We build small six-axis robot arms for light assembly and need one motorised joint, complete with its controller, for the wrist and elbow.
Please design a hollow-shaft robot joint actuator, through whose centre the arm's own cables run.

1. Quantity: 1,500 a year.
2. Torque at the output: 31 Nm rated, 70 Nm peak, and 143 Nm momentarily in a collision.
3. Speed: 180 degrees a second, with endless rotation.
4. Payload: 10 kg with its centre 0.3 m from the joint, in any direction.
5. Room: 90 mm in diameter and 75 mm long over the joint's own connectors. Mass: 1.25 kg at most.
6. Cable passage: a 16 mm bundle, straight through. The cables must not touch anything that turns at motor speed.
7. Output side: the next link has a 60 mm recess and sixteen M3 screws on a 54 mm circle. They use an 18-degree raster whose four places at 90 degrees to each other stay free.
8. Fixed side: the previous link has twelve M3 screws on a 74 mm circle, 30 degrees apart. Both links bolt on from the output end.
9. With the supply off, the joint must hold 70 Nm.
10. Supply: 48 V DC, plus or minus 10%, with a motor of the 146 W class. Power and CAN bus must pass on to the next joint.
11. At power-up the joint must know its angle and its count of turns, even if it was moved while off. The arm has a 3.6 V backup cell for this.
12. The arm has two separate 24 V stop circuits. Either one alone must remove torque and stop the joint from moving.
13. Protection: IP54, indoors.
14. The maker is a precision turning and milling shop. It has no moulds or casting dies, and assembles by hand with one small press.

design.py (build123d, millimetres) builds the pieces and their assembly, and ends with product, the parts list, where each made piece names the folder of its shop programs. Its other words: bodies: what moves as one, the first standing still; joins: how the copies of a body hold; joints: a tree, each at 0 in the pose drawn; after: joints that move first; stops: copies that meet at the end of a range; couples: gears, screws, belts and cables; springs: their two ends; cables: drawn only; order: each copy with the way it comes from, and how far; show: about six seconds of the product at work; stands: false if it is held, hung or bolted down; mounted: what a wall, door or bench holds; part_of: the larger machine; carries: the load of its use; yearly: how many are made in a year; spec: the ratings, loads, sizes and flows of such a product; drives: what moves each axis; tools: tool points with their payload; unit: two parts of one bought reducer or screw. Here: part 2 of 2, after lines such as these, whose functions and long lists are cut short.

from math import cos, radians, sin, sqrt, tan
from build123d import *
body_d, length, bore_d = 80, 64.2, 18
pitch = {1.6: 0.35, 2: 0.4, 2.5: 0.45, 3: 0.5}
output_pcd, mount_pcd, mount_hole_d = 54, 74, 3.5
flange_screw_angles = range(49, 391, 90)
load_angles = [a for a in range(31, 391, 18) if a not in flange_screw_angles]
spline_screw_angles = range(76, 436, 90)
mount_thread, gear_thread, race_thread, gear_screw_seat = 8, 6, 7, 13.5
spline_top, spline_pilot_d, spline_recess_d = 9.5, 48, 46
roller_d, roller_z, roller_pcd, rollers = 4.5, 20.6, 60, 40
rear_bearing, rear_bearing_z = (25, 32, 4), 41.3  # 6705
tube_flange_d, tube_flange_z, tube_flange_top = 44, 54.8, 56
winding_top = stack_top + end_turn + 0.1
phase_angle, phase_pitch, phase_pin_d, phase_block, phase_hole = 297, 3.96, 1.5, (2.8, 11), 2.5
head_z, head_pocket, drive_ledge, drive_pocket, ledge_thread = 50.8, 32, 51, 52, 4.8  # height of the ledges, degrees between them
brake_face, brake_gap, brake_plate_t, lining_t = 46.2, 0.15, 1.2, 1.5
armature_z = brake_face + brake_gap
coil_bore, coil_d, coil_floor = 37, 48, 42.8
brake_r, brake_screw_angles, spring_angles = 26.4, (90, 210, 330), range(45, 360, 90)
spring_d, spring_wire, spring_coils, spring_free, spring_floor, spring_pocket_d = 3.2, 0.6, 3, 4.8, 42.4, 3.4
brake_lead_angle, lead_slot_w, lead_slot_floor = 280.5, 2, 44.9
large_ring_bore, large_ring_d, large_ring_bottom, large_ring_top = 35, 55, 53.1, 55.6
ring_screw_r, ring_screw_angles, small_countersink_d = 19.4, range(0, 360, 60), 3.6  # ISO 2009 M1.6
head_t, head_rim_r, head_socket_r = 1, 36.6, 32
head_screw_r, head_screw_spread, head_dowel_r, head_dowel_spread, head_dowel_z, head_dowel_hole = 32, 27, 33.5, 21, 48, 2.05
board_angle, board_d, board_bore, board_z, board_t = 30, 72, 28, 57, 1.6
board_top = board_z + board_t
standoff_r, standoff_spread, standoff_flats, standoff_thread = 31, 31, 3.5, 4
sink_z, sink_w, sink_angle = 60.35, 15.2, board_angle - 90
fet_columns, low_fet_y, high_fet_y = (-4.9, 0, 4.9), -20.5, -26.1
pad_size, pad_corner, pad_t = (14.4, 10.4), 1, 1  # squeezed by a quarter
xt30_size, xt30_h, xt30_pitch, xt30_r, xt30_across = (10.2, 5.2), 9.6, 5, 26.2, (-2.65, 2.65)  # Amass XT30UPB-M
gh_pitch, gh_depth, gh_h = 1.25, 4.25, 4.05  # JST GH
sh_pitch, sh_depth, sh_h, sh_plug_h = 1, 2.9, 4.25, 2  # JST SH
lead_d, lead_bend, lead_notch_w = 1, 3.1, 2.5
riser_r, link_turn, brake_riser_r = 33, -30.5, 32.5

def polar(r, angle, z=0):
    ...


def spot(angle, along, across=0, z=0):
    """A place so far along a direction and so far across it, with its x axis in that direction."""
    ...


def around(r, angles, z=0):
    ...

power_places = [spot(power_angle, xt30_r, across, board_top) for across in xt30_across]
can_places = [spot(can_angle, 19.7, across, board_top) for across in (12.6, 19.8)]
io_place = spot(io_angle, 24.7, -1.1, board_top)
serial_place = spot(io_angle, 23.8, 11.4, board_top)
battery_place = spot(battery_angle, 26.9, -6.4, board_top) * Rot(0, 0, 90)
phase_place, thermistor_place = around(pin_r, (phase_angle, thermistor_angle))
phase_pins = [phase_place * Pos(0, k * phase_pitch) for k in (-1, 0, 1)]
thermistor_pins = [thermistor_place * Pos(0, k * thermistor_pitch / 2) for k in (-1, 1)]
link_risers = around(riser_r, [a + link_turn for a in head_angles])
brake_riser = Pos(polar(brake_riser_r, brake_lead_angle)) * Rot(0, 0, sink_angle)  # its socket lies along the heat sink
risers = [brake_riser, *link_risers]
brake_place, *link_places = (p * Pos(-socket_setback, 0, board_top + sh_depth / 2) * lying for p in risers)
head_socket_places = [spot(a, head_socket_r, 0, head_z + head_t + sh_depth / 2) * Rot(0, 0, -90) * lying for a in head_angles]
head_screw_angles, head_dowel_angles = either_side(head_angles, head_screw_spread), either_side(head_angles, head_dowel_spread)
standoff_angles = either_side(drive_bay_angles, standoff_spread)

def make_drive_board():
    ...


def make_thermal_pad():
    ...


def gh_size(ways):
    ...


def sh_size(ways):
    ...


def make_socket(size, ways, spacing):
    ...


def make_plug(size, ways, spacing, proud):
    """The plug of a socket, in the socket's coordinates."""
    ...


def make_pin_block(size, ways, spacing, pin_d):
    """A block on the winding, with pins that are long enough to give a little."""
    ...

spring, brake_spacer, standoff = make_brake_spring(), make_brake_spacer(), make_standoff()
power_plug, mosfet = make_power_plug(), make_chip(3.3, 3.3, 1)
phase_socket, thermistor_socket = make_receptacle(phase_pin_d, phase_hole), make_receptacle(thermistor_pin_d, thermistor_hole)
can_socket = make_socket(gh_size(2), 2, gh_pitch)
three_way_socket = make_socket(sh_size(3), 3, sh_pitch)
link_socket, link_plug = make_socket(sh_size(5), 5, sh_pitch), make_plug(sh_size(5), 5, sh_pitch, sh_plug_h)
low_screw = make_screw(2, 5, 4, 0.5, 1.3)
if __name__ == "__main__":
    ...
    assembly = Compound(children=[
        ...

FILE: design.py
        *[p * low_screw for p in around(head_screw_r, head_screw_angles, head_z + head_t)],  # Head screw
        *[p * link_socket for p in head_socket_places],  # Head socket
        *[p * link_plug for p in head_socket_places + link_places],  # Encoder plug
        spot(board_angle, 0, 0, board_z) * make_drive_board(),  # Drive board-1
        *[spot(board_angle, x, y, board_top) * mosfet for x in fet_columns for y in (high_fet_y, low_fet_y)],  # MOSFET
        spot(board_angle, 0, (high_fet_y + low_fet_y) / 2, sink_z - pad_t) * make_thermal_pad(),  # Thermal pad-1
        *[p * standoff for p in around(standoff_r, standoff_angles, drive_ledge)],  # Standoff
        *[p * low_screw for p in around(standoff_r, standoff_angles, board_top)],  # Board screw
        *[p * power_plug for p in power_places],  # Power plug
        *[p * can_socket for p in can_places],  # CAN socket
        io_place * make_socket(gh_size(10), 10, gh_pitch),  # IO socket-1
        serial_place * three_way_socket,  # RS485 socket-1
        battery_place * make_socket(gh_size(3), 3, gh_pitch),  # Battery socket-1
        *[Pos(0, 0, board_z) * p * phase_socket for p in phase_pins],  # Phase socket
        Pos(0, 0, winding_top) * phase_place * make_pin_block(phase_block, 3, phase_pitch, phase_pin_d),  # Phase plug-1
        brake_place * three_way_socket,  # Brake socket-1
        brake_place * make_plug(sh_size(3), 3, sh_pitch, sh_plug_h),  # Brake plug-1
        *[Pos(0, 0, board_z) * p * thermistor_socket for p in thermistor_pins],  # Thermistor socket
        *[p * link_socket for p in link_places],  # Encoder socket
    ])


# ---------------------------------------------------------------- product

up, down = [0, 0, 1], [0, 0, -1]
gear_set = "strain wave reducer set with matched cam, size 17 hat type, high torque, ratio 100"
roller_bearing = "crossed roller bearing for size 17 hat gear, 48 x 80 x 17, C 10.4 kN, C0 16.3 kN"
# Less 0.035 Nm for the seals, and through a gear of 72%, the motor gives 31 Nm at 3.3 A and 79 Nm at 8 A.
motor = "frameless servo motor 68 x 8 with terminal pins, 48 V 146 W, 0.465 Nm rated, 1.2 Nm peak, 0.14 Nm/A"


def copies(name, count):
    return [f"{name}-{k + 1}" for k in range(count)]


def made(folder, material, finish):
    return {"folder": folder, "material": material, "finish": finish}


def bought(name, material, finish, grams=None, **more):
    return {"bought": name, "material": material, "finish": finish, **({"grams": grams} if grams else {}), **more}


def threads(size, points, start, end, male=False):
    """Threads along z, at (radius, angle) points."""
    return [{"male": male, "d": size, "pitch": pitch[size], "from": polar(r, a, start), "to": polar(r, a, end)} for r, a in points]


def put(names, way, travel):
    return {"put": [names] if isinstance(names, str) else names, "from": way, "travel": travel}


def along(place, x=0, y=0, z=0):
    """A direction in a place's own axes."""
    return list((place * Pos(x, y, z)).position - place.position)


def lead(colour, riser, *start):
    """From its start up through a notch in the drive's rim, and over into its plug."""
    plug_z = board_top + sh_depth / 2
    points = [*start, ((riser * Pos(0, 0, plug_z - lead_bend)).position, up), ((riser * Pos(-lead_bend, 0, plug_z)).position, along(riser, x=-1))]
    return {"d": lead_d, "finish": f"{colour} plastic", "through": [["frame", list(at), list(way)] for at, way in points]}


def encoder_cable(socket, riser):
    start = (socket * Pos(0, 0, sh_h + sh_plug_h)).position
    foot, way = (riser * Pos(0, 0, start.Z)).position, Vector(along(riser, -0.1, -1)).normalized()
    return lead("black", riser, (start, along(socket, z=1)), (foot - way * lead_bend, way), (foot + (0, 0, lead_bend), up))


inner_sockets = ["Brake socket-1", *copies("Encoder socket", 2)]
inner_plugs = ["Brake plug-1", "Encoder plug-3", "Encoder plug-4"]
under_drive = copies("Phase socket", 3) + copies("Thermistor socket", 2)
on_drive = [*copies("MOSFET", 6), *copies("CAN socket", 2), "IO socket-1", "RS485 socket-1", "Battery socket-1", *inner_sockets]

product = {
    "name": "Hollow-shaft robot joint actuator, size 80",
    "yearly": 1500,
    "pieces": {
        "Housing": made("housing", "aluminium 6061-T6", "aluminium"),
        "Rear ring": made("rear_ring", "aluminium 6061-T6", "aluminium"),
        "Rear cover": made("rear_cover", "aluminium 6061-T6", "aluminium"),
        "Output flange": made("output_flange", "aluminium 7075-T6", "aluminium"),
        "Output tube": made("output_tube", "aluminium 6061-T6", "dark grey anodised aluminium"),
        "Seal plate": made("seal_plate", "aluminium 6061-T6", "aluminium"),
        "Motor shaft": made("motor_shaft", "alloy steel 42CrMo4", "steel"),
        "Bearing spacer": made("bearing_spacer", "free-cutting steel 11SMnPb30", "steel"),
        "Rotor yoke": made("rotor_yoke", "mild steel S235", "steel"),
        "Brake body": made("brake_body", "mild steel S235", "nickel"),
        "Armature": made("armature", "steel DC01", "nickel"),
        "Counterplate": made("counterplate", "steel DC01", "nickel"),
        "Friction ring": made("friction_ring", "bakelite", "brown plastic"),  # a moulded friction grade, filled with fibre and mineral, friction 0.35 to 0.45
        "Brake hub": made("brake_hub", "aluminium 7075-T6", "aluminium"),
        "Brake spacer": made("brake_spacer", "stainless steel 303", "stainless steel"),
        "Brake spring": made("brake_spring", "spring steel", "steel"),
        "Motor read head": made("motor_head", "FR4", "black plastic"),
        "Output read head": made("output_head", "FR4", "black plastic"),
        "Drive board": made("drive_board", "FR4", "black plastic"),
        "Thermal pad": made("thermal_pad", "silicone", "light blue rubber"),  # a soft, ceramic-filled grade, 3 W/mK
        "Outer race": bought(roller_bearing, "bearing steel 100Cr6", "blackened steel"),
        "Inner race": bought(roller_bearing, "bearing steel 100Cr6", "steel", threads=[
            thread for size, angles in ((3, load_angles), (2, flange_screw_angles), (2, spline_screw_angles))
            for thread in threads(size, [(output_pcd / 2, a) for a in angles], spline_top, spline_top + race_thread)]),
        "Circular spline": bought(gear_set, "ductile iron", "steel"),
        "Flexspline": bought(gear_set, "alloy steel 42CrMo4", "steel"),
        "Wave generator": bought(gear_set, "bearing steel 100Cr6", "steel"),
        "Front bearing inner": bought("ball bearing 6706-ZZ, 30 x 37 x 4", "bearing steel 100Cr6", "steel", 3.5),
        "Front bearing outer": bought("ball bearing 6706-ZZ, 30 x 37 x 4", "bearing steel 100Cr6", "steel", 4),
        "Rear bearing inner": bought("ball bearing 6705-ZZ, 25 x 32 x 4", "bearing steel 100Cr6", "steel", 3),
        "Rear bearing outer": bought("ball bearing 6705-ZZ, 25 x 32 x 4", "bearing steel 100Cr6", "steel", 3.5),
        "Tube bearing inner": bought("sealed ball bearing 6704-2RS, 20 x 27 x 4", "bearing steel 100Cr6", "steel", 2.6),
        "Tube bearing outer": bought("sealed ball bearing 6704-2RS, 20 x 27 x 4", "bearing steel 100Cr6", "steel", 3.2),
        "Wave washer": bought("wave spring washer 34.8 x 36.8 x 0.25, free height 1.5", "spring steel", "steel", flexible=True),
        "Tube washer": bought("wave spring washer 20.1 x 22.1 x 0.15, free height 1.3", "spring steel", "steel", flexible=True),
        "Snap ring": bought("circlip for a 32 bore, light series, 0.95 thick", "spring steel", "blackened steel", flexible=True),
        "Output seal": bought("rotary lip seal 60 x 67 x 4 NBR", "rubber NBR", "black rubber", 4),
        "Shaft seal": bought("rotary lip seal 28 x 35 x 4 FKM, without garter spring", "rubber FKM", "brown rubber", 2.3),
        "Tube seal": bought("rotary lip seal 25 x 32 x 4 FKM, without garter spring", "rubber FKM", "brown rubber", 2.1),
        "O-ring": bought("ORING 67x1", "rubber NBR", "black rubber"),
        "Spline O-ring": bought("ORING 48x1", "rubber NBR", "black rubber"),
        "Flange O-ring": bought("ORING 47x1", "rubber NBR", "black rubber"),
        "Stator": bought(motor, "electrical steel M270-35A", "steel"),  # insulated laminations of 0.35, drawn as one solid
        "Stator winding": bought(motor, "copper", "copper", 42),
        "Rotor magnets": bought(motor, "NdFeB", "#c9cf8a plastic", 13),
        "Phase plug": bought(motor, "copper", "black plastic", 1),
        "Thermistor": bought("NTC thermistor 10k, potted in a two-pin holder", "epoxy", "black plastic", 0.3),
        "Brake coil": bought("potted brake coil 62 ohm with thermal fuse, 1.8 W holding, pulled in at 48 V", "copper", "copper", 13),
        "Motor encoder ring": bought("magnetic encoder ring 21 x 33.5, two tracks, 32 pole pairs", "stainless steel 430", "dark grey plastic", 3),
        "Output encoder ring": bought("magnetic encoder ring 35 x 55 x 2.5, two tracks, 64 pole pairs", "stainless steel 430", "dark grey plastic", 19,
                                      threads=threads(1.6, [(ring_screw_r, a) for a in ring_screw_angles], tube_flange_z, large_ring_bottom)),
        "MOSFET": bought("MOSFET CSD19537Q3, 100 V 50 A", "epoxy", "black plastic", 0.03),
        "Power plug": bought("power connector XT30UPB-M, 15 A", "PA6", "#f5b50a plastic", 1),
        "CAN socket": bought("connector JST GH BM02B", "PA9T", "#e6dcc3 plastic", 0.1),
        "IO socket": bought("connector JST GH BM10B", "PA9T", "#e6dcc3 plastic", 0.3),
        "Battery socket": bought("connector JST GH BM03B", "PA9T", "#e6dcc3 plastic", 0.1),
        "RS485 socket": bought("connector JST SH BM03B", "PA9T", "#e6dcc3 plastic", 0.1),
        "Brake socket": bought("connector JST SH SM03B", "PA9T", "#e6dcc3 plastic", 0.1),  # its middle way stays empty
        "Encoder socket": bought("connector JST SH SM05B", "PA9T", "#e6dcc3 plastic", 0.1),
        "Head socket": bought("connector JST SH SM05B", "PA9T", "#e6dcc3 plastic", 0.1),
        "Brake plug": bought("crimp plug JST SHR-03V", "PBT", "white plastic", 0.1),
        "Encoder plug": bought("crimp plug JST SHR-05V", "PBT", "white plastic", 0.1),
        "Phase socket": bought("open-ended pin receptacle for a 1.5 pin, 15 A", "brass C360", "brass"),
        "Thermistor socket": bought("open-ended pin receptacle for a 1.0 pin, 8 A", "brass C360", "brass"),
        "Cover screw": {"bought": "ISO4762 M3x12", "finish": "blackened steel"},
        "Gear screw": {"bought": "ISO4762 M2.5x20", "finish": "blackened steel"},
        "Flange screw": {"bought": "ISO10642 M2x12", "finish": "blackened steel"},
        "Spline screw": {"bought": "ISO4762 M2x8"},
        "Brake body screw": {"bought": "ISO4762 M2x4"},
        "Counterplate screw": {"bought": "ISO4762 M2x8"},
        **{name: bought("ultra-low head screw M2x5", "stainless steel 304", "steel", threads=threads(2, [(0, 0)], 0, -5, True))
           for name in ("Head screw", "Board screw")},
        "Standoff": bought("hexagon standoff M2x6, male and female", "brass C360", "brass", threads=[
            *threads(2, [(0, 0)], 0, -standoff_thread, True),
            *threads(2, [(0, 0)], board_z - drive_ledge, board_z - drive_ledge - standoff_thread)]),
        "Ring screw": bought("countersunk screw M1.6x3", "stainless steel 304", "steel", threads=threads(1.6, [(0, 0)], -1, -3, True)),
        "Gear dowel": {"bought": "ISO2338 2x8"},
        "Flange dowel": {"bought": "ISO2338 2x8"},
        "Head dowel": {"bought": "ISO2338 2x4"},
        "Stator key": {"bought": "ISO2338 2x4"},
    },
    "bodies": {
        "frame": ["Housing-1"],
        "output": ["Inner race-1", "Circular spline-1", *copies("Spline screw", 4), "Output flange-1", "Output tube-1", *copies("Flange dowel", 2),
                   *copies("Flange screw", 4), "Tube seal-1", "Tube bearing outer-1", "Output encoder ring-1", *copies("Ring screw", 6),
                   "Spline O-ring-1", "Flange O-ring-1"],
        # The friction ring floats along the hub's arms, and the flexible bearing's outer ring stays with the flexspline
        "rotor": ["Motor shaft-1", "Wave generator-1", "Bearing spacer-1", "Front bearing inner-1", "Rear bearing inner-1",
                  "Rotor yoke-1", "Rotor magnets-1", "Brake hub-1", "Friction ring-1", "Motor encoder ring-1"],
        "armature": ["Armature-1"],
    },
    # Every screw has thread locker. The tube, its bearing, the cam and the shaft's inner rings are pressed on with retaining compound
    "joins": [
        ["Output seal-1", "Outer race-1", "press"],
        ["Gear dowel-1", "Outer race-1", "press"],
        *[[pin, "Circular spline-1", "press"] for pin in copies("Flange dowel", 2)],
        *[[pin, "Housing-1", "press"] for pin in copies("Head dowel", 4)],
        ["Output tube-1", "Output flange-1", "press"],
        ["Tube seal-1", "Output flange-1", "press"],
        ["Tube bearing outer-1", "Output tube-1", "press"],
        ["Stator-1", "Housing-1", "glue"],
        ["Stator key-1", "Stator-1", "glue"],
        ["Thermistor-1", "Stator winding-1", "glue"],
        ["Seal plate-1", "Housing-1", "press"],
        ["Shaft seal-1", "Seal plate-1", "press"],
        *[[part, "Motor shaft-1", "press"] for part in ("Wave generator-1", "Front bearing inner-1", "Rear bearing inner-1", "Rotor yoke-1")],
        ["Rotor magnets-1", "Rotor yoke-1", "glue"],
        ["Brake hub-1", "Motor shaft-1", "glue"],
        ["Motor encoder ring-1", "Brake hub-1", "glue"],
        ["Brake coil-1", "Brake body-1", "glue"],
        ["Thermal pad-1", "Rear cover-1", "glue"],  # it clings by its own tack until the drive squeezes it
        ["Head socket-1", "Motor read head-1", "solder"],
        ["Head socket-2", "Output read head-1", "solder"],
        *[[part, "Drive board-1", "solder"] for part in on_drive + under_drive + copies("Power plug", 2)],
        # Friction locks, which come apart by hand
        *[[plug, socket, "press"] for plug, socket in zip(inner_plugs + copies("Encoder plug", 2), inner_sockets + copies("Head socket", 2))],
    ],
    "joints": [
        {"name": "output", "type": "hinge", "on": "frame", "moves": "output", "at": [0, 0, roller_z], "axis": up, "after": {"brake": brake_gap}},
        {"name": "rotor", "type": "hinge", "on": "frame", "moves": "rotor", "at": [0, 0, rear_bearing_z + 2], "axis": up},
        {"name": "brake", "type": "slide", "on": "frame", "moves": "armature", "at": [0, 0, armature_z], "axis": down, "range": [0, brake_gap]},
    ],
    "stops": [{"joint": "brake", "at": 0, "between": ["Armature-1", "Friction ring-1"]},
              {"joint": "brake", "at": brake_gap, "between": ["Armature-1", "Brake body-1"]}],
    "couples": [{"follows": "rotor", "drive": "output", "ratio": 101, "between": ["Wave generator-1", "Circular spline-1"], "unit": True}],
    "drives": [{"joint": "output", "by": ["Stator-1", "Rotor magnets-1"], "rated": 31, "peak": 70, "speed": 180, "brake": True}],
    "tools": [{"on": "Output flange-1", "at": [0, 0, 0], "payload_kg": 10}],  # the joint is rated by torque, 10 kg at 0.3 m
    "springs": [{"copy": name, "from": ["frame", polar(brake_r, a, spring_floor)], "to": ["armature", polar(brake_r, a, armature_z)]}
                for name, a in zip(copies("Brake spring", 4), spring_angles)],
    # Rails: 48 V from the user's supply at either power plug, 3.5 A rated and 8 A peak through fuse F1, 15 A for the whole chain;
    #   that supply, or a braking resistor on it, takes the returned energy; clamp D1 and three electrolytics take the surges.
    #   Switched 48 V, 0.9 A from Q8 through fuse F2; 5 V 0.6 A from the 100 V converter U3; 3.3 V 0.3 A from regulator U4;
    #   3.6 V from the outside cell through R25, for the turn counter on the output's read head.
    # Motor: bridge Q1 to Q6 on gate driver U2, 3.3 A rated and 8 A peak; its three terminal pins plug straight into the drive.
    # Brake: between switches Q8 and Q7, 0.8 A for 0.15 s and then pulsed down to 0.17 A, twin lead; it closes if the pulses stop.
    # Thermistor: an analogue input of U1, through its two pins.
    # Encoders: a clock and a data pin of U1 each (BiSS), five-core cable with 5 V and the cell. No lead crosses a moving joint.
    # Stop: the machine's stop button opens two isolated 24 V lines at the IO socket, each with a latch that U1 has to set again.
    #   The first shuts off U2 and Q7, the second takes the supply from U2's gate drivers and the brake; U1 reads both back.
    "cables": [
        lead("red", brake_riser, *[(polar(r, brake_lead_angle, lead_slot_floor + 0.55), polar(1, brake_lead_angle))
                                   for r in (coil_d / 2 - 0.1, brake_riser_r - lead_bend)],
             (polar(brake_riser_r, brake_lead_angle, lead_slot_floor + 0.55 + lead_bend), up)),
        *map(encoder_cable, head_socket_places, link_risers),
    ],
    "order": [
        {"put": ["Outer race-1", "Inner race-1"]},
        put(["Output seal-1", "Spline O-ring-1"], down, 15),
        put("Circular spline-1", down, 20),
        put(copies("Spline screw", 4) + copies("Flange dowel", 2), down, 20),
        put(["O-ring-1", "Gear dowel-1"], up, 15),
        put("Flexspline-1", up, 30),
        put("O-ring-2", up, 15),
        {"group": "brake", "steps": [
            {"put": ["Brake body-1"]},
            put("Brake coil-1", up, 10),
            put(["Rear bearing inner-1", "Rear bearing outer-1"], down, 15),
            put("Snap ring-1", down, 10),
            put(copies("Brake spring", 4) + copies("Brake spacer", 3), up, 15),
            put("Armature-1", up, 15),
            put("Friction ring-1", up, 15),  # centred on a plug until the springs clamp it
            put("Counterplate-1", up, 15),
            put(copies("Counterplate screw", 3), up, 15)]},
        {"group": "seal plate", "steps": [{"put": ["Seal plate-1"]}, put("Shaft seal-1", down, 15), put("Wave washer-1", down, 15)]},
        {"group": "rotor", "steps": [{"put": ["Rotor yoke-1"]}, put("Rotor magnets-1", up, 15)]},
        {"group": "shaft", "steps": [
            {"put": ["Motor shaft-1"]},
            put(["Front bearing inner-1", "Front bearing outer-1"], up, 40),
            put("@seal plate", up, 40),
            put("@rotor", up, 25),
            put("Bearing spacer-1", up, 20)]},
        {"group": "stator", "steps": [
            {"put": ["Stator-1", "Stator winding-1", "Phase plug-1"]}, put("Thermistor-1", up, 10), put("Stator key-1", down, 10)]},
        {"group": "motor", "steps": [
            {"put": ["Housing-1"]},
            put(copies("Head dowel", 4), up, 15),
            put("@stator", down, 35),
            put("@brake", up, 25),
            put(copies("Brake body screw", 4), up, 25),
            put("@shaft", down, 25)]},  # on the press's mandrel, which runs through the shaft's bore; a sleeve backs the rear bearing's inner ring
        put("@motor", up, 35),
        put(copies("Gear screw", 12), down, 35),
        put("Wave generator-1", down, 20),  # into the flexspline's toothed end, with the shaft backed at its rear end
        {"group": "flange", "steps": [{"put": ["Output flange-1"]}, put(["Tube seal-1", "Flange O-ring-1"], up, 15)]},
        put("@flange", down, 20),
        put(copies("Flange screw", 4), down, 25),
        put("Brake hub-1", up, 20),
        put("Motor encoder ring-1", up, 20),
        {"group": "motor head", "steps": [
            {"put": ["Motor read head-1"]}, put("Head socket-1", up, 10), put("Encoder plug-1", along(head_socket_places[0], z=1), 25)]},
        {"group": "output head", "steps": [
            {"put": ["Output read head-1"]}, put("Head socket-2", up, 10), put("Encoder plug-2", along(head_socket_places[1], z=1), 25)]},
        put("@motor head", up, 15),
        put("@output head", up, 15),
        put(copies("Head screw", 4) + copies("Standoff", 4), up, 25),
        {"group": "tube", "steps": [
            {"put": ["Output tube-1"]},
            put("Output encoder ring-1", down, 60),
            put(copies("Ring screw", 6), up, 10),
            put(["Tube bearing inner-1", "Tube bearing outer-1"], up, 10)]},
        put("@tube", up, 65),  # pressed home on the flange's lip, which sets the reading gap
        {"group": "drive", "steps": [
            {"put": ["Drive board-1"]},
            put(on_drive, up, 10),
            put(under_drive, down, 10),
            put("Power plug-1", up, 15),
            put("Power plug-2", up, 15)]},
        put("@drive", up, 15),
        put(copies("Board screw", 4), up, 15),
        *[put(plug, along(riser, x=1), 15) for plug, riser in zip(inner_plugs, risers)],
        put("Rear ring-1", up, 20),
        {"group": "cover", "steps": [{"put": ["Rear cover-1"]}, put(["Thermal pad-1", "Tube washer-1"], down, 10)]},  # the washer in grease
        put("@cover", up, 25),  # it centres itself in the tube's bearing before its screws are tightened
        put(copies("Cover screw", 4), up, 25),
    ],
    "show": [
        {"move": {"brake": brake_gap}, "seconds": 0.5},
        {"move": {"output": 180}, "seconds": 2},
        {"move": {"output": -90}, "seconds": 2.5},
        {"move": {"output": 0}, "seconds": 1},
        {"move": {"brake": 0}, "seconds": 0.3},
    ],
    "carries": [{"on": ["Output flange-1"], "newtons": 100}],
    "stands": False,
    "mounted": ["Outer race-1"],  # by the user's twelve M3 screws; sixteen more clamp the load and the circular spline to the inner race
    "part_of": "robot arm",
    "spec": {
        "size": [body_d, body_d, board_top + xt30_h],
        "grams": 1090,
        "volts": 48, "watts": 146,
        "ip": 54,
        "mates": [["Output flange-1", "PCD 54"], ["Outer race-1", "PCD 74"]],
        "loads": [{"joint": "output", "newton_metres": 143}],  # momentary
    },
}
